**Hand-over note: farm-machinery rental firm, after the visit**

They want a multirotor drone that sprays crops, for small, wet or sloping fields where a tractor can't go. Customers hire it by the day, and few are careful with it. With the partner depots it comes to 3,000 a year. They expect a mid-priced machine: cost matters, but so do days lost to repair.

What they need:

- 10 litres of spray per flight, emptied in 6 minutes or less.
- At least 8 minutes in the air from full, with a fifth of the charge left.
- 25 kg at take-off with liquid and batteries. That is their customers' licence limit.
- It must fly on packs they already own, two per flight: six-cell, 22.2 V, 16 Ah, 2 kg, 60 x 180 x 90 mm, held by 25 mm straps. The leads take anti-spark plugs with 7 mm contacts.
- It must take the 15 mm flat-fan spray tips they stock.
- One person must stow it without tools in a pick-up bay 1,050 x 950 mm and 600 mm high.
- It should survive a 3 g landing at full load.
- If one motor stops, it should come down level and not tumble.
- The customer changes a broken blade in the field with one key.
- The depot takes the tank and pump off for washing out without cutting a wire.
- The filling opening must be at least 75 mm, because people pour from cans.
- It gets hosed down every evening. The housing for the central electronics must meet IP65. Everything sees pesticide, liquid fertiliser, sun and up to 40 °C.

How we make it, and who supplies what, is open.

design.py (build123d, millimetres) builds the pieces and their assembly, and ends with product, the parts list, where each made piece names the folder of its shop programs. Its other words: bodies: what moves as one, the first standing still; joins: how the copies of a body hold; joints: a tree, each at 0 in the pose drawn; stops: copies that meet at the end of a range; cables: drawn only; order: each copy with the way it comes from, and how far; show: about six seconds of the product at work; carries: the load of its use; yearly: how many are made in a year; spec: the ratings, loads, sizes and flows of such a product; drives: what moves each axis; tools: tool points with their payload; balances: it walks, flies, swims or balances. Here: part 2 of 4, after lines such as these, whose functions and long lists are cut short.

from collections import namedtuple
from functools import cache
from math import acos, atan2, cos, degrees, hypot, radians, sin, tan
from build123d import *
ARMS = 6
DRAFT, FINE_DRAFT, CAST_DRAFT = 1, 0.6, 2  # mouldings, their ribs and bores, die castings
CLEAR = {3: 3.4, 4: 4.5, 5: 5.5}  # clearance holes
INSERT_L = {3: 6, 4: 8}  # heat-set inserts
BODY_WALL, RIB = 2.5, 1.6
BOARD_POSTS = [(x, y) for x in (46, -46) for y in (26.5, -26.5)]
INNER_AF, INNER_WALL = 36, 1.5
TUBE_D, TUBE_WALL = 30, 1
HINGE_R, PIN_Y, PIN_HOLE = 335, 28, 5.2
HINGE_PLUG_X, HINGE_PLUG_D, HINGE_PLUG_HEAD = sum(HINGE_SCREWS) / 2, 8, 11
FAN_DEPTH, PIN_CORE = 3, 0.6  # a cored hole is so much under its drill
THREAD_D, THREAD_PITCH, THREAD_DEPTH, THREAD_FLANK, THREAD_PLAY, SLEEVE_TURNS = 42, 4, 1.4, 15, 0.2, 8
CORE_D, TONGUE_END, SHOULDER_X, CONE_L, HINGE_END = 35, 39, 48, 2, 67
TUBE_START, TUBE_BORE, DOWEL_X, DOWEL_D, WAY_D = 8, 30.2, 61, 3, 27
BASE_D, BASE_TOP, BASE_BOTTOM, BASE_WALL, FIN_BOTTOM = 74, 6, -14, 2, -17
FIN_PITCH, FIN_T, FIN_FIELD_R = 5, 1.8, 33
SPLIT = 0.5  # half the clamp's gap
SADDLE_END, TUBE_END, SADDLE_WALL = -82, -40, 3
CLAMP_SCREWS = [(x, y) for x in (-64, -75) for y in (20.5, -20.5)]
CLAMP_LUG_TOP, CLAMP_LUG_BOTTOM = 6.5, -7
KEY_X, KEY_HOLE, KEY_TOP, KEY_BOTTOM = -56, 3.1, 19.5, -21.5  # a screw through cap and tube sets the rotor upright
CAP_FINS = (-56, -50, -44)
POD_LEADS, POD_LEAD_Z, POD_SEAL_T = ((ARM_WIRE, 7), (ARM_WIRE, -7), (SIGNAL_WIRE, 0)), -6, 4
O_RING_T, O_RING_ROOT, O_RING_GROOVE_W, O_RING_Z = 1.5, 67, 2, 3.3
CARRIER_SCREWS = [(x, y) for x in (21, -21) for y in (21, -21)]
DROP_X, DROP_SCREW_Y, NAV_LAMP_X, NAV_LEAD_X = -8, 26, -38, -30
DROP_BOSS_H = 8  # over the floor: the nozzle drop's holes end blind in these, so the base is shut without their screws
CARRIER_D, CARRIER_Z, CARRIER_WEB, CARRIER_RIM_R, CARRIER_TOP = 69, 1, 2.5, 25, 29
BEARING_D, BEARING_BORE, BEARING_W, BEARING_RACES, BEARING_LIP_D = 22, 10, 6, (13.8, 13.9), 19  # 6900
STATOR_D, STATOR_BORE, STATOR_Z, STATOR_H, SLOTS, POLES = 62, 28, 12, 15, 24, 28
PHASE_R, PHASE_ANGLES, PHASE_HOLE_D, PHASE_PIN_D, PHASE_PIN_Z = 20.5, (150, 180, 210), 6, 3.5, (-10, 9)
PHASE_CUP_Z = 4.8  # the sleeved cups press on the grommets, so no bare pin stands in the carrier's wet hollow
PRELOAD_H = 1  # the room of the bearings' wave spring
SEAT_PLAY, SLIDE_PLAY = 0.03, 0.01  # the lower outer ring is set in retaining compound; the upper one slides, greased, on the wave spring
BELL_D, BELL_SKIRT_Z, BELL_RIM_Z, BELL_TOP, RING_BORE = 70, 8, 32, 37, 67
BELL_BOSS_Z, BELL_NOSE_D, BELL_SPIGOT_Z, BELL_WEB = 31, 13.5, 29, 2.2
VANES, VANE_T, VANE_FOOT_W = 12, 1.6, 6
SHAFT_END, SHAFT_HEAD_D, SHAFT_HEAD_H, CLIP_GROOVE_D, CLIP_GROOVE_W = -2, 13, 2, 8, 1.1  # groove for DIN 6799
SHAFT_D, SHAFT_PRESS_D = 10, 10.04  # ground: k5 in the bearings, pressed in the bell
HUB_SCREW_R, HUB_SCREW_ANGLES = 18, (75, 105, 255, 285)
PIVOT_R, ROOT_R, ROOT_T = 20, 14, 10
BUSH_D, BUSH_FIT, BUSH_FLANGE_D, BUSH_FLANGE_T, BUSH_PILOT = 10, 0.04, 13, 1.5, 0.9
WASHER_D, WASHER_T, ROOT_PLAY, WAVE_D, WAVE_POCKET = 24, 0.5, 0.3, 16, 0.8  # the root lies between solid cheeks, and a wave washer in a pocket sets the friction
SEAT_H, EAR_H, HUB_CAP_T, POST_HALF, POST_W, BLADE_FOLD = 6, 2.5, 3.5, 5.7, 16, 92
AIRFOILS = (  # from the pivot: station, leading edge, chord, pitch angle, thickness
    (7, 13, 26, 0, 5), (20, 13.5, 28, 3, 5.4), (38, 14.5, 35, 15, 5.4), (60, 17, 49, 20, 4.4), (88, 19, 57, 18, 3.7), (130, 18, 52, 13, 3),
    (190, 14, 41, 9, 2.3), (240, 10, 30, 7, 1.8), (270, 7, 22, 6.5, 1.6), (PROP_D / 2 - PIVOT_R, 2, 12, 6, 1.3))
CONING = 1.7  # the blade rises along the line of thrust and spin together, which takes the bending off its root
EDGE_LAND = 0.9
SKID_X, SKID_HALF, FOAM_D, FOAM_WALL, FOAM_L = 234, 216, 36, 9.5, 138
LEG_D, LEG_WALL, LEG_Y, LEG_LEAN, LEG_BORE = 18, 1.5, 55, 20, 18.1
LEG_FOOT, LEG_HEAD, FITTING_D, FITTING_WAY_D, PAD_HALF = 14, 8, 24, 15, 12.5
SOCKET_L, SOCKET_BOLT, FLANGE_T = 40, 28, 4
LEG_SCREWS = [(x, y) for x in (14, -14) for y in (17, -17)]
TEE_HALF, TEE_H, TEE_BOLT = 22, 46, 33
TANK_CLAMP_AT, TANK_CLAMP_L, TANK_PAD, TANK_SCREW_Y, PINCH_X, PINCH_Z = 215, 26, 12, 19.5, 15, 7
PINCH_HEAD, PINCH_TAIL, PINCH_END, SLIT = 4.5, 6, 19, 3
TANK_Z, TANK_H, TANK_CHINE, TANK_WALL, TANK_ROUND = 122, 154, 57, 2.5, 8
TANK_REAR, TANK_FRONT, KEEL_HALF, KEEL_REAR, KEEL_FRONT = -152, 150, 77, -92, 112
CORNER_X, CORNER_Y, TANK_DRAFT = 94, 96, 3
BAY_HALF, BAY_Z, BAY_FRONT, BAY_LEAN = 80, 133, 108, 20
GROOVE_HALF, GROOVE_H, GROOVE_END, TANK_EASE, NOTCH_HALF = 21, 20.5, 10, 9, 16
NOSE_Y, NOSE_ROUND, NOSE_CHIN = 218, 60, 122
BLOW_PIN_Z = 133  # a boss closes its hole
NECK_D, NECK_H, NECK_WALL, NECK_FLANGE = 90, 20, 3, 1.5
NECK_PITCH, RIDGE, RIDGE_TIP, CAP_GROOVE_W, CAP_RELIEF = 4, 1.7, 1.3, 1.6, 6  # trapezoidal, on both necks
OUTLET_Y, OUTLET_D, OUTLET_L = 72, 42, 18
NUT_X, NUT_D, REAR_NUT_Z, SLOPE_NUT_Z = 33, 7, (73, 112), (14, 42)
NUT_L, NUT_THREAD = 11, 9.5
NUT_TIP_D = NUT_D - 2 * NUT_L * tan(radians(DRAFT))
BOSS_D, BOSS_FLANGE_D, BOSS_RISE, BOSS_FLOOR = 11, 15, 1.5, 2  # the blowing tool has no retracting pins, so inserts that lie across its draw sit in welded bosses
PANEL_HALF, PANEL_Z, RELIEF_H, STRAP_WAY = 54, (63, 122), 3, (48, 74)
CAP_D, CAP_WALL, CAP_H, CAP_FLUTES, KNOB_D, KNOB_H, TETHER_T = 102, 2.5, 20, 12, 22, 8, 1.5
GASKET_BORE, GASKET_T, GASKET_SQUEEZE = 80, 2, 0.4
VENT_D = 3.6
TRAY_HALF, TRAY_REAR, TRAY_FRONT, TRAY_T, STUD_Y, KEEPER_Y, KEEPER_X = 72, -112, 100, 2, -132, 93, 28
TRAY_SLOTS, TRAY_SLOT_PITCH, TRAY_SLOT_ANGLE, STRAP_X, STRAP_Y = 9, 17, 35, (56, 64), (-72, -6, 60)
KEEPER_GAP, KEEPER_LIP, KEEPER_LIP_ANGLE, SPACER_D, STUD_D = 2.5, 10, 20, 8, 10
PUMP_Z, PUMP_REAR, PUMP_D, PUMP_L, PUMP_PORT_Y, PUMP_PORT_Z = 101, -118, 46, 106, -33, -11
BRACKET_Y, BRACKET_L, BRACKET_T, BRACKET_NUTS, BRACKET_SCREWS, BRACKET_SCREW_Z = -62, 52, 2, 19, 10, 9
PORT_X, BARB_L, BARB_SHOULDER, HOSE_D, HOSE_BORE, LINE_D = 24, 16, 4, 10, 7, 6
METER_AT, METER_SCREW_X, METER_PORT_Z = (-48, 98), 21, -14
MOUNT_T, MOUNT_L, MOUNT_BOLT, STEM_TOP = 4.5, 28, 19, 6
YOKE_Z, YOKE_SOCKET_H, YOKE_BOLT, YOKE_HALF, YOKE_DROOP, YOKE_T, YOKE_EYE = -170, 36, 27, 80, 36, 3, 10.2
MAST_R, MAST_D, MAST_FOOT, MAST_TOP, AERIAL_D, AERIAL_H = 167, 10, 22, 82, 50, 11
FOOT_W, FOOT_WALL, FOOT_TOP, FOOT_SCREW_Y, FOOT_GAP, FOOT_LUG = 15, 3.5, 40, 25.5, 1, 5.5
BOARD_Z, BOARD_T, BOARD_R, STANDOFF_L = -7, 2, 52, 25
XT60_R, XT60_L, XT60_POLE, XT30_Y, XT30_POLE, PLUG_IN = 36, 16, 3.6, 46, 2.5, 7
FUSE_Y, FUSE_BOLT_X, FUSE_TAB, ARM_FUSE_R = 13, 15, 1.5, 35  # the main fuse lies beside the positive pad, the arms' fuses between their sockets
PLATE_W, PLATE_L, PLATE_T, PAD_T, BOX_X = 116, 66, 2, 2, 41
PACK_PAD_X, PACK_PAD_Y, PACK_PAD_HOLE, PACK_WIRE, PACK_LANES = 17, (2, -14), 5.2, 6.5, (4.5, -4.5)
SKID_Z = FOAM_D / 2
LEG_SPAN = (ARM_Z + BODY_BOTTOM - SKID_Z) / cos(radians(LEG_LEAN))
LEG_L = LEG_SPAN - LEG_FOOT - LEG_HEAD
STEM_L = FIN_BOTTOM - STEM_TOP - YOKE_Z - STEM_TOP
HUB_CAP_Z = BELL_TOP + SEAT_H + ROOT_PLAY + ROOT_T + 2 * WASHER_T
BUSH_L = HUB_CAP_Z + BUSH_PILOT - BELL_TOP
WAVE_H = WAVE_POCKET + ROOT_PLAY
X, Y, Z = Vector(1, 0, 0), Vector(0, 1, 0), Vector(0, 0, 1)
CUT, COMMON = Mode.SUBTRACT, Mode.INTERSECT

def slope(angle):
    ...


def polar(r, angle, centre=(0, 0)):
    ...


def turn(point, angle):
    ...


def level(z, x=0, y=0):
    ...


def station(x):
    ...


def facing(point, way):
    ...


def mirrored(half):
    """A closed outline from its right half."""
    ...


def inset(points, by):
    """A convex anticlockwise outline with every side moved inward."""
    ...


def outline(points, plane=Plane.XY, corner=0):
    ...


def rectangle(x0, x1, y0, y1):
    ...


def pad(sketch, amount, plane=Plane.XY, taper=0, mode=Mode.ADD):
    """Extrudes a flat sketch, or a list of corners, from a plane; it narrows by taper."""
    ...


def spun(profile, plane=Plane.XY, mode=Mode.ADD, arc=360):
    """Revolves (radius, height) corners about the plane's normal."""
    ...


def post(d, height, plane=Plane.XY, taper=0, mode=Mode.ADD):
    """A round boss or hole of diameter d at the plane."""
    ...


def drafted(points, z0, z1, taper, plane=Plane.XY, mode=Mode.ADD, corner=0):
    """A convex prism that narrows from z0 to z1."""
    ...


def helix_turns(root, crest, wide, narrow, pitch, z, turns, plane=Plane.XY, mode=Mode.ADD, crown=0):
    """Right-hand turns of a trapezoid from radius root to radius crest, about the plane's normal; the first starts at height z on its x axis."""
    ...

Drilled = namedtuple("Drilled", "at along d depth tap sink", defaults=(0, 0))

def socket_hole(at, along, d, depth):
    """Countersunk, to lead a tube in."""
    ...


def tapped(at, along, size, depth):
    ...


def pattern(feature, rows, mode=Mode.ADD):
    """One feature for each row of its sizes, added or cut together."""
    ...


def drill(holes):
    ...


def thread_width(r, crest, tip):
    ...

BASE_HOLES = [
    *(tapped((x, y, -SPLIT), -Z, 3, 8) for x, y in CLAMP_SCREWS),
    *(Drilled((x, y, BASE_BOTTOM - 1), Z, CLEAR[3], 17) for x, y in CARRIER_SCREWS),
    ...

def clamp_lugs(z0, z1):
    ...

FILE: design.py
def make_motor_base(drilled=True):
    """A finned tub for the speed controller, with the lower half of the tube clamp."""
    r, lean, outer = BASE_D / 2, slope(CAST_DRAFT), TUBE_D / 2 + SADDLE_WALL
    floor = BASE_BOTTOM + BASE_WALL
    with BuildPart() as base:
        spun([(0, BASE_BOTTOM), (r - 2.5, BASE_BOTTOM), (r - 0.4, BASE_BOTTOM + 2), (r, -SPLIT), (r - (BASE_TOP + SPLIT) * lean, BASE_TOP), (0, BASE_TOP)])
        saddle = pad(mirrored([(9, FIN_BOTTOM - 0.5), (outer - 0.4, -9), (outer, -SPLIT)]), -SADDLE_END - r + 8, station(SADDLE_END), mode=Mode.PRIVATE)
        add(saddle & drafted(rectangle(SADDLE_END, NAV_LEAD_X, -30, 30), -SPLIT, FIN_BOTTOM - 1, CAST_DRAFT, mode=Mode.PRIVATE))
        drafted(rectangle(NAV_LAMP_X - 8, NAV_LAMP_X + 12, -9.5, 9.5), floor, FIN_BOTTOM - 0.5, 5)
        clamp_lugs(-SPLIT, CLAMP_LUG_BOTTOM)
        post(7, -TUBE_D / 2 - KEY_BOTTOM, level(KEY_BOTTOM, KEY_X), -CAST_DRAFT)
        pattern(drafted, [(rectangle(r - 1.5, r, -5, 5), -SPLIT, z, CAST_DRAFT) for z in (-SPLIT - 2, 2 - SPLIT)])  # the gate's flat
        for k in range(-4, 7):
            x = k * FIN_PITCH
            half = (FIN_FIELD_R ** 2 - (abs(x) + 1) ** 2) ** 0.5
            half = min(half, 15) if 14 < abs(x) < 27 else half
            drafted(rectangle(x - FIN_T / 2, x + FIN_T / 2, -half, half), BASE_BOTTOM, FIN_BOTTOM, 4)
        post(CARRIER_D + 0.6, floor - BASE_TOP, level(BASE_TOP), CAST_DRAFT, CUT)
        post(CARRIER_D + 1.6, -1, level(BASE_TOP), 30, CUT)
        for x, y in CARRIER_SCREWS:
            post(7.5, floor - CARRIER_Z, level(CARRIER_Z, x, y), -CAST_DRAFT)
            drafted([turn(p, degrees(atan2(y, x))) for p in rectangle(30, r - 1.5, -2, 2)], CARRIER_Z, floor, -CAST_DRAFT)
        for y in (DROP_SCREW_Y, -DROP_SCREW_Y):
            spun([(0, FIN_BOTTOM), (3.4, FIN_BOTTOM), (3.6, BASE_BOTTOM), (3.6, floor), (3.6 - DROP_BOSS_H * lean, floor + DROP_BOSS_H), (0, floor + DROP_BOSS_H)], level(0, DROP_X, y))
        trough = post(TUBE_D, TUBE_END + 1 - SADDLE_END, station(SADDLE_END), mode=Mode.PRIVATE)
        add(trough & drafted(rectangle(SADDLE_END - 1, TUBE_END, -TUBE_D, TUBE_D), -TUBE_D / 2 - 0.1, 0, -CAST_DRAFT, mode=Mode.PRIVATE), mode=CUT)
        if drilled:
            drill(BASE_HOLES)
    return base.part


def make_clamp_cap():
    outer = TUBE_D / 2 + SADDLE_WALL
    end = -BASE_D / 2 - 0.5
    with BuildPart() as cap:
        with BuildSketch(station(SADDLE_END)):
            Circle(outer)
        extrude(amount=end - SADDLE_END)
        for y in (-7, 0, 7):
            drafted(rectangle(SADDLE_END + 5, end - 4, y - 1.2, y + 1.2), 13, outer + 1.5 - abs(y) / 7, 4)
        pad(mirrored([(outer - 0.1, SPLIT), (outer - 0.3, 6), (13.2, 13)]), CAP_FINS[-1] - CAP_FINS[0], station(CAP_FINS[0]))
        pattern(drafted, [(rectangle(x - 1.3, x + 1.3, -outer - 0.3, outer + 0.3), SPLIT, 13, CAST_DRAFT) for x in CAP_FINS])
        post(7, TUBE_D / 2 - KEY_TOP, level(KEY_TOP, KEY_X), -CAST_DRAFT)
        drafted(rectangle(SADDLE_END, end, -30, 30), SPLIT, 25, CAST_DRAFT, mode=COMMON)
        clamp_lugs(SPLIT, CLAMP_LUG_TOP)
        spun([(0, SADDLE_END - 1), (TUBE_D / 2, SADDLE_END - 1), (TUBE_D / 2, TUBE_END), (0, TUBE_END + 0.6)], Plane.YZ, CUT)
        for x, y in CLAMP_SCREWS:
            post(CLEAR[3], CLAMP_LUG_TOP - SPLIT, level(SPLIT, x, y), -CAST_DRAFT, CUT)
        post(CLEAR[3], KEY_TOP - TUBE_D / 2 + 1, level(TUBE_D / 2 - 1, KEY_X), -CAST_DRAFT, CUT)
    return cap.part


def make_pod_grommet():
    """Along z, from the tube's end: it shuts the tube, and seals each lead into the motor base."""
    r = TUBE_D / 2 - TUBE_WALL + 0.3
    with BuildPart() as grommet:
        spun([(0, 0), (r, 0), (r - 0.1, 1 - POD_SEAL_T), (r - 1, -POD_SEAL_T), (0, -POD_SEAL_T)])
        for d, y in POD_LEADS:
            spun([(0, 0), (d / 2 + 1.75, 0), (d / 2 + 1.7, 4), (d / 2 + 1.2, 5), (0, 5)], level(0, y, POD_LEAD_Z))
            post(d, POD_SEAL_T + 5, level(-POD_SEAL_T, y, POD_LEAD_Z), mode=CUT)
    return grommet.part


PHASE_HOLES = [polar(PHASE_R, angle) for angle in PHASE_ANGLES]
CARRIER_HOLES = [
    *(tapped((x, y, CARRIER_Z), Z, 3, BASE_TOP - CARRIER_Z + 1) for x, y in CARRIER_SCREWS),
    *(Drilled((x, y, CARRIER_Z), Z, PHASE_HOLE_D, CARRIER_WEB + 0.5) for x, y in PHASE_HOLES)]
BEARING_SEAT_D, SLIDE_SEAT_D = BEARING_D + SEAT_PLAY, BEARING_D + SLIDE_PLAY
CARRIER_STOCK = 0.6


def make_stator_carrier(stock=0):
    """The motor's lid and bearing tube; with stock, its casting."""
    lean = slope(CAST_DRAFT) * bool(stock)
    seat, lip, hub, low, top = BEARING_SEAT_D / 2 - stock, BEARING_LIP_D / 2, STATOR_BORE / 2 + stock, CARRIER_Z - stock, CARRIER_TOP + stock
    lower, upper, web = CARRIER_Z + BEARING_W - stock, CARRIER_TOP - BEARING_W - PRELOAD_H + stock, CARRIER_Z + CARRIER_WEB
    lead, slide = 0 if stock else 0.4, SLIDE_SEAT_D / 2 - stock
    with BuildPart() as carrier:
        spun([(seat + lead, low), (CARRIER_D / 2 + stock, low), (CARRIER_D / 2 + stock - 6 * lean, BASE_TOP), (CARRIER_RIM_R + 0.5, BASE_TOP), (CARRIER_RIM_R, web),
              (STATOR_BORE / 2 + 2, web), (STATOR_BORE / 2 + 1.7, STATOR_Z + stock), (hub + 15 * lean, STATOR_Z + stock), (hub, top - lead - 0.1), (hub - lead - 0.1, top),
              (slide + lead, top), (slide - 0.1 * lean, top - lead - 0.1), (slide - 6 * lean, upper), (lip, upper), (lip - 0.3, (upper + lower) / 2), (lip, lower),
              (seat - 6 * lean, lower), (seat - 0.1 * lean, low + lead + 0.1)])
        if not stock:
            spun(rectangle(O_RING_ROOT / 2, CARRIER_D / 2, O_RING_Z - O_RING_GROOVE_W / 2, O_RING_Z + O_RING_GROOVE_W / 2), mode=CUT)
            drill(CARRIER_HOLES)
    return carrier.part


SHAFT_PROFILE = [
    (0, SHAFT_END), (SHAFT_D / 2 - 0.5, SHAFT_END), (SHAFT_D / 2, SHAFT_END + 0.5), (SHAFT_D / 2, CARRIER_Z - CLIP_GROOVE_W), (CLIP_GROOVE_D / 2, CARRIER_Z - CLIP_GROOVE_W),
    (CLIP_GROOVE_D / 2, CARRIER_Z), (SHAFT_D / 2, CARRIER_Z), (SHAFT_D / 2, CARRIER_TOP), (SHAFT_PRESS_D / 2, CARRIER_TOP + 0.5), (SHAFT_PRESS_D / 2, BELL_TOP),
    (SHAFT_HEAD_D / 2, BELL_TOP), (SHAFT_HEAD_D / 2, BELL_TOP + SHAFT_HEAD_H), (0, BELL_TOP + SHAFT_HEAD_H)]


def make_motor_shaft():
    """Its head keeps the bell on and centres the hub."""
    with BuildPart() as shaft:
        spun(SHAFT_PROFILE)
    return shaft.part


HUB_SCREWS = [polar(HUB_SCREW_R, angle) for angle in HUB_SCREW_ANGLES]
BELL_HOLES = [tapped((x, y, BELL_TOP), -Z, 3, BELL_TOP - BELL_BOSS_Z + 1) for x, y in HUB_SCREWS]
BELL_STOCK, BELL_SPIGOT_D, BELL_UNDER = 0.6, RING_BORE - 0.06, BELL_TOP - BELL_WEB


def make_bell(stock=0):
    """The rotor's top and fan: its vanes draw air up through the windings and throw it out between the feet, which are bonded into the magnet ring. With stock, its casting."""
    r, spigot, bore, nose = BELL_D / 2, BELL_SPIGOT_D / 2 + stock, SHAFT_D / 2 - stock, CARRIER_TOP - stock
    lean, inner = slope(CAST_DRAFT) * bool(stock), RING_BORE / 2 - 2.4
    diaphragm = [(0, BELL_TOP), (0, BELL_TOP - 1.5), (bore - 8 * lean, BELL_TOP - 1.5)]
    angles = [HUB_SCREW_ANGLES[0] + 360 * k / VANES for k in range(VANES)]
    with BuildPart() as feet:
        spun([(inner - 0.3, BELL_UNDER), (inner, BELL_SPIGOT_Z), (spigot - 0.4, BELL_SPIGOT_Z), (spigot, BELL_SPIGOT_Z + 0.4), (spigot + 2 * lean, BELL_RIM_Z - stock),
              (r - 0.12, BELL_RIM_Z - stock), (r, BELL_UNDER)])
        pattern(drafted, [([turn(p, a) for p in rectangle(inner - 2, r + 1, -VANE_FOOT_W / 2, VANE_FOOT_W / 2)], BELL_UNDER, BELL_SPIGOT_Z, CAST_DRAFT) for a in angles], COMMON)
    with BuildPart() as bell:
        spun([(bore, nose), (BELL_NOSE_D / 2, nose), (BELL_NOSE_D / 2 + 0.3, BELL_BOSS_Z), (BELL_NOSE_D / 2 + 2, BELL_BOSS_Z), (BELL_NOSE_D / 2 + 3, BELL_UNDER),
              (r, BELL_UNDER), (r - 0.1, BELL_TOP - 1), (r - 3, BELL_TOP), *(diaphragm if stock else [(bore, BELL_TOP)])])
        add(feet.part)
        pattern(drafted, [([turn(p, a) for p in rectangle(BELL_NOSE_D / 2 + 1, inner + 0.5, -VANE_T / 2, VANE_T / 2)], BELL_UNDER, BELL_BOSS_Z, CAST_DRAFT) for a in angles])
        pattern(post, [(6.5, BELL_UNDER - BELL_BOSS_Z, level(BELL_BOSS_Z, x, y), -CAST_DRAFT) for x, y in HUB_SCREWS])
        if not stock:
            drill(BELL_HOLES)
    return bell.part


HUB_SEAT_HOLES = [Drilled((x, 0, 0), Z, BUSH_D, SEAT_H + 2) for x in (PIVOT_R, -PIVOT_R)]
POST_TOP = HUB_CAP_Z - BELL_TOP - 0.3


def make_hub_seat(drilled=True):
    """Carries the blades on two pressed-in bushes; its hollow post stops them when they are folded."""
    (ex, ey) = HUB_SCREWS[0]
    with BuildPart() as seat:
        drafted(rectangle(-ex - 4, ex + 4, -ey - 4, ey + 4), 0, EAR_H, CAST_DRAFT, corner=3.8)
        drafted(rectangle(-PIVOT_R, PIVOT_R, -POST_W / 2 - 1, POST_W / 2 + 1), 0, SEAT_H, CAST_DRAFT)
        for x in (PIVOT_R, -PIVOT_R):
            post(2 * ROOT_R - 2, SEAT_H, level(0, x), CAST_DRAFT)
            post(WAVE_D + 0.6, -WAVE_POCKET, level(SEAT_H, x), CAST_DRAFT, CUT)
            post(BUSH_FLANGE_D + 0.6, BUSH_FLANGE_T + 0.1, level(0, x), CAST_DRAFT, CUT)
            post(BUSH_D - PIN_CORE, SEAT_H, level(0, x), CAST_DRAFT, CUT)
        drafted(rectangle(-POST_HALF, POST_HALF, -POST_W / 2, POST_W / 2), SEAT_H, POST_TOP, CAST_DRAFT)
        spun([(0, 0), (SHAFT_HEAD_D / 2 + 0.15, 0), (SHAFT_HEAD_D / 2 + 0.05, SHAFT_HEAD_H + 0.5), (POST_HALF - 1.8, SEAT_H - 1), (POST_HALF - 2.2, POST_TOP - 2), (0, POST_TOP - 2)], mode=CUT)
        for x, y in HUB_SCREWS:
            post(CLEAR[3], EAR_H, level(0, x, y), -CAST_DRAFT, CUT)
        if drilled:
            drill(HUB_SEAT_HOLES)
    return seat.part


BUSH_SHOULDER = BUSH_FLANGE_T + 0.1
BUSH_PROFILE = [
    (BUSH_FLANGE_D / 2, 0.1), (BUSH_FLANGE_D / 2, BUSH_SHOULDER), ((BUSH_D + BUSH_FIT) / 2, BUSH_SHOULDER), ((BUSH_D + BUSH_FIT) / 2, BUSH_L - 0.4), ((BUSH_D + BUSH_FIT) / 2 - 0.4, BUSH_L)]


def make_blade_bush():
    """The blade's pivot, tapped M5. Its flange takes the thrust, and its top locates the cap."""
    with BuildPart() as bush:
        spun([(2.5, 0.1), *BUSH_PROFILE, (2.5, BUSH_L)])
    return bush.part


def make_hub_cap():
    with BuildSketch() as plan:
        SlotCenterToCenter(2 * PIVOT_R, 2 * ROOT_R - 2)
    with BuildSketch() as rise:
        SlotCenterToCenter(2 * PIVOT_R + 4, 17)
    with BuildPart() as cap:
        pad(plan.sketch, 2, taper=5)
        pad(rise.sketch, HUB_CAP_T - 2, level(2), 20)
        for x in (PIVOT_R, -PIVOT_R):
            post(BUSH_D + 0.3, BUSH_PILOT, level(0, x), CAST_DRAFT, CUT)
            post(PIN_HOLE, HUB_CAP_T, level(0, x), -CAST_DRAFT, CUT)
    return cap.part


def airfoil(x, lead, chord, pitch, thick):
    """(y, camber height, thickness) from the leading to the trailing edge; the section's centroid lies on the cone."""
    width, camber = chord * cos(radians(pitch)), chord * min(pitch, 10) / 60
    rise = x * slope(CONING) + 0.45 * width * slope(pitch) - 0.19 * camber
    for t in (0, 0.06, 0.18, 0.35, 0.55, 0.78, 1):
        swell = 2.6 * t ** 0.5 * (1 - t)
        yield lead - t * width, rise - t * width * slope(pitch) + camber * t * (1 - t), EDGE_LAND + (thick - EDGE_LAND) * swell


@cache
def make_blade_ccw():
    with BuildPart() as blade:
        for x, *sizes in AIRFOILS:
            upper, lower = ([(y, z + side * t / 2) for y, z, t in airfoil(x, *sizes)] for side in (1, -1))
            with BuildSketch(station(x)):
                with BuildLine():
                    Spline(*upper)
                    Line(upper[-1], lower[-1])
                    Spline(*reversed(lower))
                    Line(lower[0], upper[0])
                make_face()
        loft()
        with BuildSketch() as root:
            Circle(ROOT_R)
            Polygon((0, -ROOT_R), (9, -ROOT_R), (16, -7), (16, 7), (9, ROOT_R), (0, ROOT_R), align=None)
        for way in (1, -1):
            pad(root.sketch, way * ROOT_T / 2, taper=FINE_DRAFT)
            post(BUSH_D + 0.25, way * ROOT_T / 2, taper=-FINE_DRAFT, mode=CUT)
    return blade.part


def make_blade_cw():
    with BuildPart() as blade:
        add(make_blade_ccw())
        mirror(about=Plane.XZ, mode=Mode.REPLACE)
    return blade.part


# ---------------------------------------------------------------- landing gear
def tube_socket(z0, z1):
    """A socket for the 18 mm tube from its root z0 to its mouth z1, with two flats for the cross bolt."""
    post(FITTING_D + 0.6, z1 - z0, level(z0), FINE_DRAFT)
    drafted(rectangle(-PAD_HALF - 0.3, PAD_HALF + 0.3, -4, 4), z0, z1, FINE_DRAFT)


def bolt_flat(from_root):
    return PAD_HALF + 0.3 - from_root * slope(FINE_DRAFT)


def socket_core(mouth, stop, through):
    """The tapered core that the drill opens to the tube's size, and the hole beyond the tube's stop."""
    way = 1 if stop > mouth else -1
    spun([(0, mouth), (LEG_BORE / 2 - 0.2, mouth), (LEG_BORE / 2 - 0.7, stop), (FITTING_WAY_D / 2, stop + way), (FITTING_WAY_D / 2 - 0.3, through), (0, through)], mode=CUT)


def cross_hole(z):
    return Drilled((PAD_HALF + 1, 0, z), -X, 3.2, 2 * PAD_HALF + 2)


FLANGE = Plane.XY.rotated((0, LEG_LEAN, 0))
LEG_SOCKET_HOLES = [
    socket_hole((0, 0, -SOCKET_L), Z, LEG_BORE, SOCKET_L - LEG_HEAD), cross_hole(-SOCKET_BOLT),
    *(Drilled(FLANGE.from_local_coords((x, y, 0)), -FLANGE.z_dir, CLEAR[4], FLANGE_T + 0.5) for x, y in LEG_SCREWS)]


def make_leg_socket(drilled=True):
    """Along the leg; the flange lies at the leg's lean."""
    (x, y), shear = LEG_SCREWS[0], FLANGE_T * slope(LEG_LEAN)
    with BuildPart() as socket:
        tube_socket(6, -SOCKET_L)
        split(bisect_by=FLANGE.offset(-1), keep=Keep.BOTTOM)
        plan = rectangle(-x - 7, x + 7, -y - 6, y + 6)
        loft([outline(plan, FLANGE, 6), outline([(u + shear, v) for u, v in inset(plan, 0.3)], FLANGE.offset(-FLANGE_T), 6)], ruled=True)
        socket_core(-SOCKET_L, -LEG_HEAD, 5)
        if drilled:
            drill(LEG_SOCKET_HOLES)
    return socket.part


def tube(d, wall, z0, z1, holes=()):
    with BuildPart() as part:
        spun([(d / 2 - wall, z0), (d / 2, z0), (d / 2, z1), (d / 2 - wall, z1)])
        drill(holes)
    return part.part


def tube_hole(z):
    return Drilled((LEG_D / 2, 0, z), -X, 3.2, LEG_D + 1)


LEG_HOLES = [tube_hole(TEE_BOLT - LEG_FOOT), tube_hole(LEG_SPAN - SOCKET_BOLT - LEG_FOOT)]
SKID_HOLES = [tube_hole(LEG_Y), tube_hole(-LEG_Y)]
STEM_HOLES = [tube_hole(YOKE_BOLT - STEM_TOP), tube_hole(STEM_L + STEM_TOP - MOUNT_BOLT)]


def make_leg():
    return tube(LEG_D, LEG_WALL, 0, LEG_L, LEG_HOLES)


def make_skid():
    return tube(LEG_D, LEG_WALL, -SKID_HALF, SKID_HALF, SKID_HOLES)


def make_skid_sleeve():
    return tube(FOAM_D, FOAM_WALL, 0, FOAM_L)


def make_skid_plug():
    r = LEG_D / 2 - LEG_WALL
    with BuildPart() as plug:
        spun([(0, 4), (FOAM_D / 2 - 6, 4), (FOAM_D / 2 - 3, 2.5), (FOAM_D / 2 - 2.5, 0), (r + 0.4, 0), (r + 0.4, -10), (r - 0.8, -12), (r - 3, -12), (r - 3.3, 0), (0, 0)])
    return plug.part


TEE_HOLES = [
    socket_hole((0, 0, TEE_H), -Z, LEG_BORE, TEE_H - LEG_FOOT), *(socket_hole((0, -side * TEE_HALF, 0), Y * side, LEG_BORE, TEE_HALF + 1) for side in (1, -1)),
    cross_hole(TEE_BOLT), cross_hole(0)]


def make_skid_tee(drilled=True):
    """The skid runs along y, the leg along z."""
    r = FITTING_D / 2
    with BuildPart() as tee:
        spun([(0, -TEE_HALF), (r, -TEE_HALF), (r, TEE_HALF), (0, TEE_HALF)], Plane.XZ)
        spun([(0, 0), (r - 0.3, 0), (r - 0.3, TEE_H - 5), (r + 0.4, TEE_H - 4), (r + 0.4, TEE_H), (0, TEE_H)])
        for z in (0, TEE_BOLT):
            for way in (1, -1):
                post(8, way * 4, Plane((way * (PAD_HALF - 4), 0, z), x_dir=Y, z_dir=X), 3)
        for way in (1, -1):
            post(LEG_BORE - 0.4, -way * TEE_HALF, Plane.XZ.offset(way * TEE_HALF), DRAFT, CUT)
        socket_core(TEE_H, LEG_FOOT, 3)
        if drilled:
            drill(TEE_HOLES)
    return tee.part


TANK_CLAMP_HOLES = [
    *(Drilled((-TANK_PAD, y, 0), X, CLEAR[4], 4) for y in (TANK_SCREW_Y, -TANK_SCREW_Y)),
    *(Drilled((PINCH_X, -PINCH_HEAD, z), Y, CLEAR[3], PINCH_HEAD - 1) for z in (PINCH_Z, -PINCH_Z)),
    *(tapped((PINCH_X, PINCH_TAIL, z), -Y, 3, PINCH_TAIL - 0.2) for z in (PINCH_Z, -PINCH_Z))]


def tank_clamp_section(bridge=0):
    """It is extruded with a bridge across the slit."""
    with BuildSketch() as section:
        Circle(LEG_D / 2 + 2.5)
        Polygon(*rectangle(-TANK_PAD, 3 - TANK_PAD, -TANK_SCREW_Y - 6, TANK_SCREW_Y + 6), align=None)
        Polygon(*rectangle(0, PINCH_END, -PINCH_HEAD, PINCH_TAIL), align=None)
        Circle(LEG_D / 2, mode=CUT)
        Polygon(*rectangle(0, PINCH_END - bridge, -SLIT / 2, SLIT / 2), align=None, mode=CUT)
    return section.sketch


def make_tank_clamp():
    with BuildPart() as clamp:
        pad(tank_clamp_section(), TANK_CLAMP_L, level(-TANK_CLAMP_L / 2))
        drill(TANK_CLAMP_HOLES)
    return clamp.part


# ---------------------------------------------------------------- tank
def tank_half(z):
    """The tank's side follows the legs."""
    return SKID_X - (TANK_Z + z - SKID_Z) * slope(LEG_LEAN) - (TANK_PAD + BOSS_RISE) / cos(radians(LEG_LEAN))


def recess(plan, floor, mouth, lean):
    """A drafted hollow with its inside corners eased."""
    eased = [tuple(Vector(b) + (Vector(to) - Vector(b)).normalized() * 1.7 * TANK_EASE)[:2] for a, b, c in zip([plan[-1], *plan], plan, [*plan[1:], plan[0]]) for to in (a, c)]
    way = 1 if mouth > floor else -1
    rings = [(inset(eased, TANK_EASE * 0.8), floor), (eased, floor + way * TANK_EASE), (inset(eased, -(abs(mouth - floor) - TANK_EASE) * slope(lean)), mouth)]
    with BuildPart() as hollow:
        loft([outline(points, level(z)) for points, z in rings], ruled=True)
    return hollow.part


@cache
def tank_core():
    """The tank less its edge radius all round."""
    by, wide = TANK_ROUND, tank_half(TANK_CHINE)
    front_view = mirrored([(KEEL_HALF, 0), (wide, TANK_CHINE), (tank_half(TANK_H), TANK_H)])
    back = TANK_REAR + (BAY_Z - TANK_CHINE) * slope(TANK_DRAFT)
    side_view = [(KEEL_REAR, 0), (KEEL_FRONT, 0), (TANK_FRONT, TANK_CHINE), (TANK_FRONT - 8, TANK_H), (back + 34, TANK_H), (back, BAY_Z + 4), (TANK_REAR, TANK_CHINE)]
    plan = mirrored([(CORNER_X, TANK_REAR), (wide + 30, -CORNER_Y + 24), (wide + 30, CORNER_Y - 16), (CORNER_X, TANK_FRONT + 8)])
    nose_side = [(TANK_FRONT - 40, TANK_CHINE - 20), (NOSE_Y + NOSE_ROUND + 20, NOSE_CHIN + 13), (NOSE_Y + NOSE_ROUND + 20, TANK_H), (TANK_FRONT - 40, TANK_H)]
    with BuildPart() as nose:
        with BuildSketch() as nose_plan:
            with BuildLine():
                a, b = (polar(NOSE_ROUND + 3 - by, angle, (0, NOSE_Y)) for angle in (30, 150))
                ThreePointArc(a, (0, NOSE_Y + NOSE_ROUND + 3 - by), b)
                run = a[1] - TANK_FRONT + 30
                Polyline(b, (b[0] - run * slope(30), TANK_FRONT - 30), (a[0] + run * slope(30), TANK_FRONT - 30), a)
            make_face()
        pad(nose_plan.sketch, TANK_H - TANK_CHINE + 20, level(TANK_CHINE - 20), 2)
        pad(inset(nose_side, by), 400, station(-200), mode=COMMON)
    with BuildPart() as core:
        pad(inset(front_view, by), 400, Plane.XZ.offset(-200))
        pad(inset(side_view, by), 400, station(-200), mode=COMMON)
        corners = inset([(x, y - 2 * (y < TANK_REAR + 1)) for x, y in plan], by)
        loft([outline(inset(corners, drop), level(z)) for drop, z in ((4, -1), (0, TANK_CHINE), (6, TANK_H))], ruled=True, mode=COMMON)
        add(nose.part)
        add(recess(rectangle(-BAY_HALF - by - 3, BAY_HALF + by + 3, -200, BAY_FRONT + by + 3), BAY_Z - by, TANK_H, BAY_LEAN), mode=CUT)
        add(recess(rectangle(-GROOVE_HALF - by, GROOVE_HALF + by, -200, GROOVE_END), GROOVE_H + by, 0, 5), mode=CUT)
        for side in (1, -1):  # strap notches
            x = sorted((side * (tank_half(TANK_H) + 2 - by), side * 200))
            add(recess(rectangle(*x, -NOTCH_HALF - by, NOTCH_HALF + by), BAY_Z - 26, TANK_H, 15), mode=CUT)
    return core.part


NOSE_TIP = NOSE_Y + NOSE_ROUND + 3 - (BLOW_PIN_Z - TANK_CHINE + 20) * slope(2)
TANK_PARTING = ((TANK_FRONT - 12, TANK_CHINE), (NOSE_TIP - 1, BLOW_PIN_Z))


REAR_PANEL = Plane((0, TANK_REAR + (PANEL_Z[0] + 4 - TANK_CHINE) * slope(TANK_DRAFT), PANEL_Z[0] + 4), x_dir=X, z_dir=(0, -1, slope(DRAFT)))


def relief(plan, height, plane, wall):
    """A shallow panel with 45 degree sides, raised or sunk; with wall, as it stands inside the tank."""
    way = 1 if height > 0 else -1
    drafted(inset(plan, way * wall * slope(22.5) - 0.5), -way * 0.5 - wall, height - wall, 45, plane, Mode.ADD if height > 0 else CUT)


def nut_pocket(at, way, wall, mode):
    """The room of a blind insert; with wall, the skin that closes round it."""
    r = NUT_TIP_D / 2
    end = [polar(wall, -a, (r, -NUT_L)) for a in (0, 30, 60, 90)] if wall else [(r, -NUT_L)]
    return spun([(0, 1), (NUT_D / 2 + slope(DRAFT) + wall, 1), *end, (0, -NUT_L - wall)], facing(at, way), mode)

def tank_nut_seats():
    """Where the inserts sit on the tank's skin, facing out, by their use."""
    under = Vector(0, -TANK_CHINE, TANK_REAR - KEEL_REAR).normalized()
    z = SKID_Z + TANK_CLAMP_AT * cos(radians(LEG_LEAN)) - (TANK_PAD + BOSS_RISE) * sin(radians(LEG_LEAN)) - TANK_Z
    both = (1, -1)
    return {
        "legs": [((sx * tank_half(z), sy * LEG_Y + y * TANK_SCREW_Y, z), (sx * cos(radians(LEG_LEAN)), 0, sin(radians(LEG_LEAN)))) for sx in both for sy in both for y in both],
        "ends": [*((REAR_PANEL.from_local_coords((sx * NUT_X, z - REAR_PANEL.origin.Z, 0)), REAR_PANEL.z_dir) for sx in both for z in REAR_NUT_Z),
                 *(((sx * (NUT_X + 3), KEEL_REAR + (TANK_REAR - KEEL_REAR) * z / TANK_CHINE, z), under) for sx in both for z in SLOPE_NUT_Z),
                 ((0, NOSE_TIP, BLOW_PIN_Z), (0, 1, slope(2)))],
        "pump": [((sx * NUT_X, BRACKET_Y + sy * BRACKET_NUTS, 0), -Z) for sx in both for sy in both],
        "meter": [((METER_AT[0] + sx * METER_SCREW_X, METER_AT[1], 0), -Z) for sx in both],
        "keeper": [((sx * KEEPER_X, KEEPER_Y, BAY_Z), Z) for sx in both],
        "stud": [((0, STUD_Y, BAY_Z), Z)],
        "top": [((sx * x, y, TANK_H), Z) for sx in both for x, y in ((103, 62), (103, -62), (45, 135))]}


NUT_SEATS, IN_BOSSES = tank_nut_seats(), ("legs", "ends")
TANK_HOLES = [
    Drilled((0, NOSE_Y, TANK_H), -Z, NECK_D - 2, 4), Drilled((0, OUTLET_Y, 0), Z, OUTLET_D - 2, 4),
    *(Drilled(Vector(at) + Vector(way), -Vector(way), BOSS_D, 6) for use in IN_BOSSES for at, way in NUT_SEATS[use])]


def tank_form(wall):
    bilge = Vector(tank_half(TANK_CHINE) - KEEL_HALF, 0, TANK_CHINE)
    with BuildPart() as form:
        add(offset(tank_core(), TANK_ROUND - wall, kind=Kind.ARC, mode=Mode.PRIVATE))
        low, high = (z - REAR_PANEL.origin.Z for z in PANEL_Z)
        relief(mirrored([(PANEL_HALF + 4, low - RELIEF_H), (PANEL_HALF, high + RELIEF_H)]), RELIEF_H, REAR_PANEL.offset(-RELIEF_H), wall)
        for side in (1, -1):
            relief(rectangle(*sorted(side * x for x in STRAP_WAY), TRAY_REAR - 12, KEEPER_Y - 6), -RELIEF_H, level(BAY_Z), wall)  # the straps pass under the tray here
            middle = X * KEEL_HALF + bilge / 2
            relief(rectangle(-55, 55, -18, 18), -RELIEF_H, Plane((side * middle.X, 0, middle.Z), x_dir=Y, z_dir=(side * bilge.Z, 0, -bilge.X)), wall)
        pattern(nut_pocket, [(at, way, wall) for use, seats in NUT_SEATS.items() if use not in IN_BOSSES for at, way in seats], CUT)
    return form.part


@cache
def make_tank():
    with BuildPart() as tank:
        add(tank_form(0))
        add(tank_form(TANK_WALL), mode=CUT)
        drill(TANK_HOLES)
    return tank.part


def make_tank_boss():
    """From the tank's skin: a closed cup for one insert, spin-welded into its hole."""
    r, floor = BOSS_D / 2, BOSS_RISE - NUT_L
    with BuildPart() as boss:
        spun([(NUT_D / 2, BOSS_RISE), (BOSS_FLANGE_D / 2 - 0.6, BOSS_RISE), (BOSS_FLANGE_D / 2, 1), (BOSS_FLANGE_D / 2, 0), (r, 0), (r, -TANK_WALL), (r - 0.3, floor - BOSS_FLOOR + 1),
              (r - 1.3, floor - BOSS_FLOOR), (0, floor - BOSS_FLOOR), (0, floor), (NUT_TIP_D / 2, floor)])
    return boss.part


CAP_TOP = CAP_H - CAP_WALL
SEAL_SEAT = GASKET_T - GASKET_SQUEEZE
CAP_GROOVE_Z = NECK_PITCH / 2


def cap_rim(length):
    """Where a shut cap's rim stands on a neck of this length."""
    return length + SEAL_SEAT - CAP_TOP


def neck(d, length):  # the blowing tool has no slides for a full thread, so the necks are moulded and welded on
    """From the tank's skin; the spigot centres it in its mouth. The ridge's loaded flank lies against the cap's."""
    r, root, crest = d / 2, d / 2 - 0.3, d / 2 + RIDGE
    slack = (thread_width(crest, crest + THREAD_PLAY, CAP_GROOVE_W) - RIDGE_TIP) / 2 - 0.02
    with BuildPart() as part:
        spun([(r - NECK_WALL - (length + TANK_WALL) * slope(FINE_DRAFT), -TANK_WALL), (r - 1, -TANK_WALL), (r - 1, 0), (r + 5, 0), (r + 5, NECK_FLANGE - 0.2), (r, NECK_FLANGE),
              (r, length - 0.4), (r - 0.4, length), (r - NECK_WALL, length)])
        helix_turns(root, crest, thread_width(root, crest, RIDGE_TIP), RIDGE_TIP, NECK_PITCH, cap_rim(length) + CAP_GROOVE_Z - slack, 2)
    return part.part


def make_filler_neck():
    return neck(NECK_D, NECK_H)


def make_outlet_neck():
    return neck(OUTLET_D, OUTLET_L)


def cap_bore(d):
    return d + 2 * THREAD_PLAY


def cap_inside(d, blank=False):
    """From the mouth to the floor of a cap for a neck of diameter d; blank, as it is moulded."""
    r = lambda z: cap_bore(d) / 2 + (CAP_TOP - z) * slope(FINE_DRAFT)
    mouth = [(r(0), 0)] if blank else [(r(RIDGE) + RIDGE, 0), (r(RIDGE), RIDGE)]
    return [*mouth, (r(CAP_TOP), CAP_TOP)]


def cut_cap_thread(d):  # the mould has no unscrewing core, so the thread is turned, into a relief
    inside, root, end = cap_bore(d) / 2 - 0.3, cap_bore(d) / 2 + RIDGE, CAP_TOP - SEAL_SEAT
    with BuildPart() as groove:
        helix_turns(inside, root, thread_width(inside, root, CAP_GROOVE_W), CAP_GROOVE_W, NECK_PITCH, CAP_GROOVE_Z - NECK_PITCH, 4)
        split(bisect_by=level(end - 1), keep=Keep.BOTTOM)
    add(groove.part, mode=CUT)
    post(2 * root + 0.2, -CAP_RELIEF, level(end), mode=CUT)


CAP_Z = TANK_H + cap_rim(NECK_H)


def make_filler_cap(blank=False):
    """From its rim; the knob carries the vent and the tether's stud."""
    r, knob = CAP_D / 2, KNOB_D / 2
    with BuildPart() as cap:
        spun([(r, 0), (r - 0.4, CAP_H), (r - 2, CAP_H + 1.5), (r - 9, CAP_H + 1.5), (r - 9.5, CAP_H), (knob + 0.3, CAP_H), (knob, CAP_H + KNOB_H - 1),
              (knob - 1, CAP_H + KNOB_H), (4.2, CAP_H + KNOB_H), (4, CAP_H + KNOB_H + 7), (VENT_D / 2 - 0.2, CAP_H + KNOB_H + 7), (VENT_D / 2, CAP_H + KNOB_H - CAP_WALL),
              (knob - CAP_WALL, CAP_H + KNOB_H - CAP_WALL), (knob - CAP_WALL + 0.3, CAP_TOP), *reversed(cap_inside(NECK_D, blank))])
        if not blank:
            cut_cap_thread(NECK_D)
        pattern(drafted, [([turn(p, 90 + 120 * k) for p in rectangle(knob - 1, r - 8, -4, 4)], CAP_H, CAP_H + 1.4, 20) for k in range(3)])
        pattern(post, [(36, CAP_H + 2, level(0, *polar(r + 16.6, 360 * (k + 0.5) / CAP_FLUTES)), -DRAFT) for k in range(CAP_FLUTES)], CUT)
    return cap.part


def flat_ring(d, bore, thick):
    return tube(d, (d - bore) / 2, 0, thick)


GASKET_D = cap_bore(NECK_D) + 0.1


def make_cap_gasket():
    return flat_ring(GASKET_D, GASKET_BORE, GASKET_T)


TETHER_EYE = NECK_D / 2 + 11


def make_tether_ring():
    with BuildSketch() as plan:
        Circle(NECK_D / 2 + 5)
        with Locations((0, TETHER_EYE - 4)):
            SlotCenterToCenter(8, 12, rotation=90)
        Circle(NECK_D / 2 - 0.2, mode=CUT)
        with Locations((0, TETHER_EYE)):
            Circle(2.2, mode=CUT)
    with BuildPart() as ring:
        pad(plan.sketch, TETHER_T)
    return ring.part


OUTLET_CAP_D, OUTLET_BOSS_H, ELBOW_THREAD = 52, 10, 12
OUTLET_CAP_HOLES = [Drilled((0, 0, CAP_H + OUTLET_BOSS_H), -Z, 9, ELBOW_THREAD + 5, (10, ELBOW_THREAD + 3))]


def make_outlet_cap(blank=False):
    """From its rim; the boss takes the elbow's M10 x 1."""
    r, top = OUTLET_CAP_D / 2, CAP_H + OUTLET_BOSS_H
    with BuildPart() as cap:
        spun([(r, 0), (r - 0.4, CAP_H), (7.8, CAP_H), (7.6, top), (3.8, top), (4, CAP_TOP), *reversed(cap_inside(OUTLET_D, blank))])
        pattern(post, [(12, CAP_H, level(0, *polar(r + 5.3, 360 * (k + 0.5) / CAP_FLUTES)), -1.5 * DRAFT) for k in range(CAP_FLUTES)], CUT)
        if not blank:
            cut_cap_thread(OUTLET_D)
            drill(OUTLET_CAP_HOLES)
    return cap.part


def tray_plan():
    edge = mirrored([(14, STUD_Y - 12), (30, TRAY_REAR), (TRAY_HALF, TRAY_REAR), (TRAY_HALF, TRAY_FRONT)])
    with BuildSketch() as plan:
        add(outline(edge, corner=7))
        for side in (1, -1):
            with Locations([(side * 27, TRAY_REAR + 34 + k * TRAY_SLOT_PITCH) for k in range(TRAY_SLOTS)]):
                SlotOverall(42, 5, rotation=-side * TRAY_SLOT_ANGLE, mode=CUT)
            with Locations([(side * x, y) for x in STRAP_X for y in STRAP_Y]):  # for the packs' 25 mm straps
                SlotOverall(30, 3, rotation=90, mode=CUT)
            with Locations((side * KEEPER_X, KEEPER_Y + 10)):
                SlotCenterToCenter(20, SPACER_D + 1, rotation=90, mode=CUT)
        with Locations([(0, y) for y in STRAP_Y]):
            SlotOverall(30, 3, rotation=90, mode=CUT)
        with Locations((0, STUD_Y)):
            Circle(STUD_D / 2 + 0.25, mode=CUT)
    return plan.sketch


def make_battery_tray():
    with BuildPart() as tray:
        pad(tray_plan(), TRAY_T)
    return tray.part


KEEPER_HALF, KEEPER_W = KEEPER_X + 13, 18


def keeper_plan(lip=0):
    """With lip, the flat that is bent up at its rear edge."""
    with BuildSketch() as plan:
        Polygon(*rectangle(-KEEPER_HALF, KEEPER_HALF, -KEEPER_W / 2 - lip, KEEPER_W / 2), align=None)
        fillet(plan.vertices().group_by(Axis.Y)[-1], 4)
        with Locations((KEEPER_X, 0), (-KEEPER_X, 0)):
            Circle(CLEAR[4] / 2, mode=CUT)
    return plan.sketch


def make_tray_keeper():
    """The tray's front edge slides under it; the lip leads it in."""
    bend = Axis((0, -KEEPER_W / 2, 2 * TRAY_T), -X)
    with BuildPart() as keeper:
        pad(keeper_plan(), TRAY_T)
        edge = keeper.faces().sort_by(Axis.Y)[0]
        revolve(edge, bend, KEEPER_LIP_ANGLE)
        extrude(edge.rotate(bend, KEEPER_LIP_ANGLE), KEEPER_LIP)
    return keeper.part


# ---------------------------------------------------------------- spray gear
BRACKET_W, BRACKET_H = 16, 16
BRACKET_SCREW_DROP = TANK_Z - PUMP_Z - BRACKET_SCREW_Z
BRACKET_HOLES = [
    *(Drilled((NUT_X - PORT_X, y, 0), -Z, CLEAR[4], 3) for y in (BRACKET_NUTS, 0, -BRACKET_NUTS)),
    *(Drilled((0, y, -BRACKET_SCREW_DROP), X, CLEAR[3], 3) for y in (BRACKET_SCREWS, -BRACKET_SCREWS))]
BRACKET_SECTION = [(0, 0), (0, -BRACKET_H), (BRACKET_T, -BRACKET_H), (BRACKET_T, -BRACKET_T), (BRACKET_W, -BRACKET_T), (BRACKET_W, 0)]


def make_pump_bracket():
    with BuildPart() as bracket:
        pad(BRACKET_SECTION, BRACKET_L, Plane.XZ.offset(-BRACKET_L / 2))
        drill(BRACKET_HOLES)
    return bracket.part


MOUNT_HOLES = [socket_hole((0, 0, -MOUNT_L), Z, LEG_BORE, MOUNT_L - STEM_TOP), cross_hole(-MOUNT_BOLT)]


def make_drop_mount(drilled=True):
    with BuildSketch() as flange:
        add(outline(mirrored([(5, -DROP_SCREW_Y - 5.5), (17, 0), (5, DROP_SCREW_Y + 5.5)]), corner=4))
    with BuildPart() as mount:
        pad(flange.sketch, -MOUNT_T, taper=DRAFT)
        tube_socket(-1, -MOUNT_L)
        socket_core(-MOUNT_L, -STEM_TOP, 0)
        pattern(post, [(CLEAR[3], -MOUNT_T, level(0, 0, y)) for y in (DROP_SCREW_Y, -DROP_SCREW_Y)], CUT)
        if drilled:
            drill(MOUNT_HOLES)
    return mount.part


def make_drop_stem():
    return tube(LEG_D, LEG_WALL, 0, STEM_L, STEM_HOLES)


YOKE_HOLES = [socket_hole((0, 0, YOKE_SOCKET_H), -Z, LEG_BORE, YOKE_SOCKET_H - STEM_TOP), cross_hole(YOKE_BOLT)]
YOKE_LINE = ((14, 0), (40, -10), (YOKE_HALF - 11, -YOKE_DROOP), (YOKE_HALF + 10, -YOKE_DROOP))


def make_nozzle_yoke(drilled=True):
    """Two ribbed arms along y, each with an eye for a nozzle."""
    under = [*((-y, z) for y, z in reversed(YOKE_LINE)), *YOKE_LINE]
    with BuildSketch() as plan:
        SlotCenterToCenter(2 * YOKE_HALF, 17, rotation=90)
        Circle(PAD_HALF + 1.2)
    with BuildPart() as yoke:
        pad([*under, *((y, z + YOKE_T) for y, z in reversed(under))], 40, station(-20))
        pad(plan.sketch, -YOKE_DROOP - 2 * YOKE_T, level(YOKE_T + 1), mode=COMMON)
        for side in (1, -1):
            foot = [(side * y, z + 1) for y, z in ((8, 0), *YOKE_LINE[:3])]
            crest = [(side * y, z + rise) for (y, z), rise in zip(((8, 0), *YOKE_LINE[:3]), (14, 13, 12, 4))]
            rib = pad([*foot, *reversed(crest)], 8, station(-4), mode=Mode.PRIVATE)
            add(rib & drafted(rectangle(-2, 2, -YOKE_HALF, YOKE_HALF), -YOKE_DROOP, 20, FINE_DRAFT, mode=Mode.PRIVATE))
            post(YOKE_EYE, YOKE_T, level(-YOKE_DROOP, 0, side * YOKE_HALF), mode=CUT)
        tube_socket(1, YOKE_SOCKET_H)
        socket_core(YOKE_SOCKET_H, STEM_TOP, YOKE_T - 0.5)
        if drilled:
            drill(YOKE_HOLES)
    return yoke.part


# ---------------------------------------------------------------- avionics
FOOT_HOLES = [socket_hole((0, 0, FOOT_TOP), -Z, MAST_D + 0.1, FOOT_TOP - MAST_FOOT - 1)]


def half_octagon(across):
    """Its upper half, with draft on the upright sides."""
    r, flat = across / 2, across / 2 * slope(22.5)
    return mirrored([(r + flat * slope(DRAFT), 0), (r, flat), (flat, r)])


def foot_half():
    """Half a clamp for the eight-sided tube, with a lug on each side."""
    reach = FOOT_SCREW_Y + 5
    pad(half_octagon(INNER_AF + 2 * FOOT_WALL), FOOT_W + 2, station(-FOOT_W / 2 - 1))
    pad(rectangle(-FOOT_W, FOOT_W, -reach - 1, reach + 1), FOOT_LUG)
    drafted(rectangle(-FOOT_W / 2, FOOT_W / 2, -reach, reach), FOOT_GAP, FOOT_TOP, DRAFT, mode=COMMON, corner=4)
    pad(half_octagon(INNER_AF), FOOT_W + 2, station(-FOOT_W / 2 - 1), mode=CUT)
    pattern(post, [(CLEAR[3], FOOT_LUG - FOOT_GAP, level(FOOT_GAP, 0, y), -DRAFT) for y in (FOOT_SCREW_Y, -FOOT_SCREW_Y)], CUT)


def make_mast_foot(drilled=True):
    with BuildPart() as foot:
        foot_half()
        post(FOOT_W - 1, FOOT_TOP - INNER_AF / 2 - 1, level(INNER_AF / 2 + 1), FINE_DRAFT)
        post(MAST_D - 0.6, MAST_FOOT + 1 - FOOT_TOP, level(FOOT_TOP), DRAFT, CUT)
        if drilled:
            drill(FOOT_HOLES)
    return foot.part


def make_foot_cap():
    with BuildPart() as cap:
        foot_half()
    return cap.part


def make_mast():
    return tube(MAST_D, 1, MAST_FOOT + 1, MAST_TOP)


BOARD_PLAN = [polar(BOARD_R / cos(radians(30)), 30 + 60 * k) for k in range(6)]
PACK_PADS = [(side * PACK_PAD_X, y) for side in (1, -1) for y in PACK_PAD_Y]
XT60_PADS = [turn((XT60_R - 1, side * XT60_POLE), 60 * k) for k in range(ARMS) for side in (1, -1)]
XT30_PADS = [(x, y) for x in (XT30_POLE, -XT30_POLE) for y in (XT30_Y, -XT30_Y)]
FUSE_BOLTS = [(x, FUSE_Y) for x in (FUSE_BOLT_X, -FUSE_BOLT_X)]


def make_power_board():
    with BuildPart() as board:
        pad(BOARD_PLAN, BOARD_T)
        pattern(post, [(d, BOARD_T, level(0, x, y)) for d, places in ((3.2, BOARD_POSTS), (PACK_PAD_HOLE, PACK_PADS), (2.7, XT60_PADS), (1.8, XT30_PADS), (CLEAR[5], FUSE_BOLTS)) for x, y in places], CUT)
    return board.part


def plate_plan():
    with BuildSketch() as plan:
        RectangleRounded(PLATE_W, PLATE_L, 6)
        with Locations(BOARD_POSTS):
            Circle(CLEAR[3] / 2, mode=CUT)
    return plan.sketch


def make_controller_plate():
    with BuildPart() as plate:
        pad(plate_plan(), PLATE_T)
    return plate.part


PAD_W, PAD_L = 28, 40


def make_damping_pad():
    with BuildPart() as foam:
        pad(outline(rectangle(-PAD_W / 2, PAD_W / 2, -PAD_L / 2, PAD_L / 2), corner=2), PAD_T)
    return foam.part


# ---------------------------------------------------------------- standard parts
HEADS = {3: (5.5, 3, 2.5), 4: (7, 4, 3), 5: (8.5, 5, 4)}  # ISO 4762: diameter, height, key
BUTTONS = {3: (5.7, 1.65, 2), 4: (7.6, 2.2, 2.5)}  # ISO 7380
NUTS = {3: (5.5, 2.4, 4), 4: (7, 3.2, 5), 5: (8, 4.7, 6.2)}  # ISO 10511: flats, hexagon, overall


def hexagon(flats):
    return [polar(flats / 2 / cos(radians(30)), 60 * k) for k in range(6)]


def shank(size, length):
    return [(0, -length), (0.38 * size, -length), (size / 2, 0.12 * size - length), (size / 2, 0)]


@cache
def make_screw(size, length):
    d, h, key = HEADS[size]
    with BuildPart() as screw:
        spun([*shank(size, length), (d / 2, 0), (d / 2, 0.9 * h), (0.45 * d, h), (0, h)])
        pad(hexagon(key), -0.55 * h, level(h), mode=CUT)
    return screw.part


@cache
def make_button_screw(size, length):
    d, h, key = BUTTONS[size]
    with BuildPart() as screw:
        spun([*shank(size, length), (d / 2, 0), (d / 2, 0.15 * h), (0.45 * d, 0.4 * h), (0.23 * d, h), (0, h)])
        pad(hexagon(key), -0.6 * h, level(h), mode=CUT)
    return screw.part


@cache
def make_nut(size):
    flats, h, overall = NUTS[size]
    with BuildPart() as nut:
        pad(hexagon(flats), h)
        post(0.94 * flats, overall - h, level(h), 14)
        post(size, overall, mode=CUT)
    return nut.part


def make_insert(size):
    return tube(size + 1, 0.5, -INSERT_L[size], 0)


def make_spring_pin():
    """Coiled, as it stands in its drilled hole."""
    r, bore = DOWEL_D / 2 + 0.02, DOWEL_D / 2 - 0.6
    with BuildPart() as pin:
        spun([(bore, 0), (r - 0.3, 0), (r, 0.5), (r, CORE_D - 0.5), (r - 0.3, CORE_D), (bore, CORE_D)])
    return pin.part


def make_wave_washer():
    return flat_ring(WAVE_D, BUSH_D + 0.4, WAVE_H)


def make_preload_spring():
    return flat_ring(BEARING_D - 0.3, BEARING_LIP_D - 1, PRELOAD_H)


def make_o_ring():
    with BuildPart() as ring:
        Torus((O_RING_ROOT + O_RING_T) / 2, O_RING_T / 2)
    return ring.part


def make_hinge_plug():
    r, head = HINGE_PLUG_D / 2, HINGE_PLUG_HEAD / 2
    with BuildPart() as plug:
        spun([(0, -2.5), (r - 0.3, -2.5), (r + 0.2, -1.8), (r + 0.2, 0), (head, 0), (head - 0.8, 1), (0, 1.2)])
    return plug.part


def make_phase_pin():
    low, high = PHASE_PIN_Z
    with BuildPart() as pin:
        spun([(0, low), (PHASE_PIN_D / 2 - 0.7, low), (PHASE_PIN_D / 2, low + 1), (PHASE_PIN_D / 2, high), (0, high)])
    return pin.part


def make_snap_ring():
    with BuildPart() as ring:
        spun([(CLIP_GROOVE_D / 2, 0), (8, 0), (8, 1), (CLIP_GROOVE_D / 2, 1)])
        pad([(0, -3.3), (9, -3.6), (9, 3.6), (0, 3.3)], 1, mode=CUT)
    return ring.part


def make_tank_nut():
    """Blind M4 insert, flush with its seat: the tank's wall stays closed behind it."""
    with BuildPart() as nut:
        post(NUT_D, -NUT_L, taper=DRAFT)
        post(4, -NUT_THREAD, mode=CUT)
    return nut.part


def make_thumb_screw():
    """Its shoulder is tight on the insert, and stands in the tray's hole."""
    neck, head = TRAY_T + 0.1, TRAY_T + 8
    with BuildPart() as screw:
        spun([*shank(4, 8), (STUD_D / 2, 0), (STUD_D / 2, neck), (7.5, neck), (7.5, neck + 2), (4, neck + 3), (4, head), (7, head), (7, head + 6), (0, head + 6)])
    return screw.part


def make_standoff():
    with BuildPart() as standoff:
        pad(hexagon(5.5), STANDOFF_L)
        post(3, -6)
        post(3, -7, level(STANDOFF_L), mode=CUT)
    return standoff.part


def make_grommet(hole, wire, leads=((0, 0),)):
    """With one tight hole for each lead."""
    r, lip = hole / 2, min((hole - wire) / 2 + 0.2, 1.5)
    with BuildPart() as grommet:
        spun([(0, -1.5), (r + lip, -1.5), (r + lip, 0), (r, 0), (r, BODY_WALL), (r + 0.8, BODY_WALL), (r + 0.2, BODY_WALL + 1.5), (0, BODY_WALL + 1.5)])
        pattern(post, [(wire, BODY_WALL + 3, level(-1.5, x, y)) for x, y in leads], CUT)
    return grommet.part


def make_vent_valve():
    """A duckbill under the filler cap's knob: air in, no liquid out."""
    r = VENT_D / 2 + 0.2
    with BuildPart() as valve:
        spun([(1.1, 6), (r - 0.4, 6), (r, 5), (r, 0), (3.5, 0), (3.5, -1), (2, -1), (0.8, -7), (0.3, -7), (1.1, -1)])
    return valve.part


def make_hose_clamp():
    """Along x, crimped at its ear."""
    with BuildPart() as clamp:
        post(HOSE_D + 1, 6, Plane.YZ)
        pad(rectangle(-2, 2, -HOSE_D / 2 - 2.5, 0), 6, Plane.YZ)
        post(HOSE_D - 0.3, 6, Plane.YZ, mode=CUT)
    return clamp.part


# ---------------------------------------------------------------- bought units
def case(w, l, z0, z1, corner=2, x=0, y=0, mode=Mode.ADD):
    return pad(outline(rectangle(x - w / 2, x + w / 2, y - l / 2, y + l / 2), corner=corner), z1 - z0, level(z0), mode=mode)


def make_stator():
    """Laminated core with its 24 wound teeth and three sleeved solder cups."""
    r, top = STATOR_D / 2, STATOR_Z + STATOR_H
    with BuildPart() as stator:
        spun([(STATOR_BORE / 2 + 0.02, STATOR_Z), (r, STATOR_Z), (r, top), (STATOR_BORE / 2 + 0.02, top)])
        pattern(pad, [([turn(p, 360 * (k + 0.5) / SLOTS) for p in rectangle(r - 10, r + 1, -0.5, 0.5)], STATOR_H, level(STATOR_Z)) for k in range(SLOTS)], CUT)
        coil = [(r - 10, -2), (r - 2, -3), (r - 2, 3), (r - 10, 2)]
        pattern(pad, [([turn(p, 360 * k / SLOTS) for p in coil], STATOR_H + 6, level(STATOR_Z - 3)) for k in range(SLOTS)])
        pattern(post, [(PHASE_PIN_D + 1.5, PHASE_CUP_Z - STATOR_Z, level(STATOR_Z, x, y)) for x, y in PHASE_HOLES])
        pattern(post, [(PHASE_PIN_D + 0.06, PHASE_CUP_Z - PHASE_PIN_Z[1], level(PHASE_PIN_Z[1], x, y)) for x, y in PHASE_HOLES], CUT)
    return stator.part
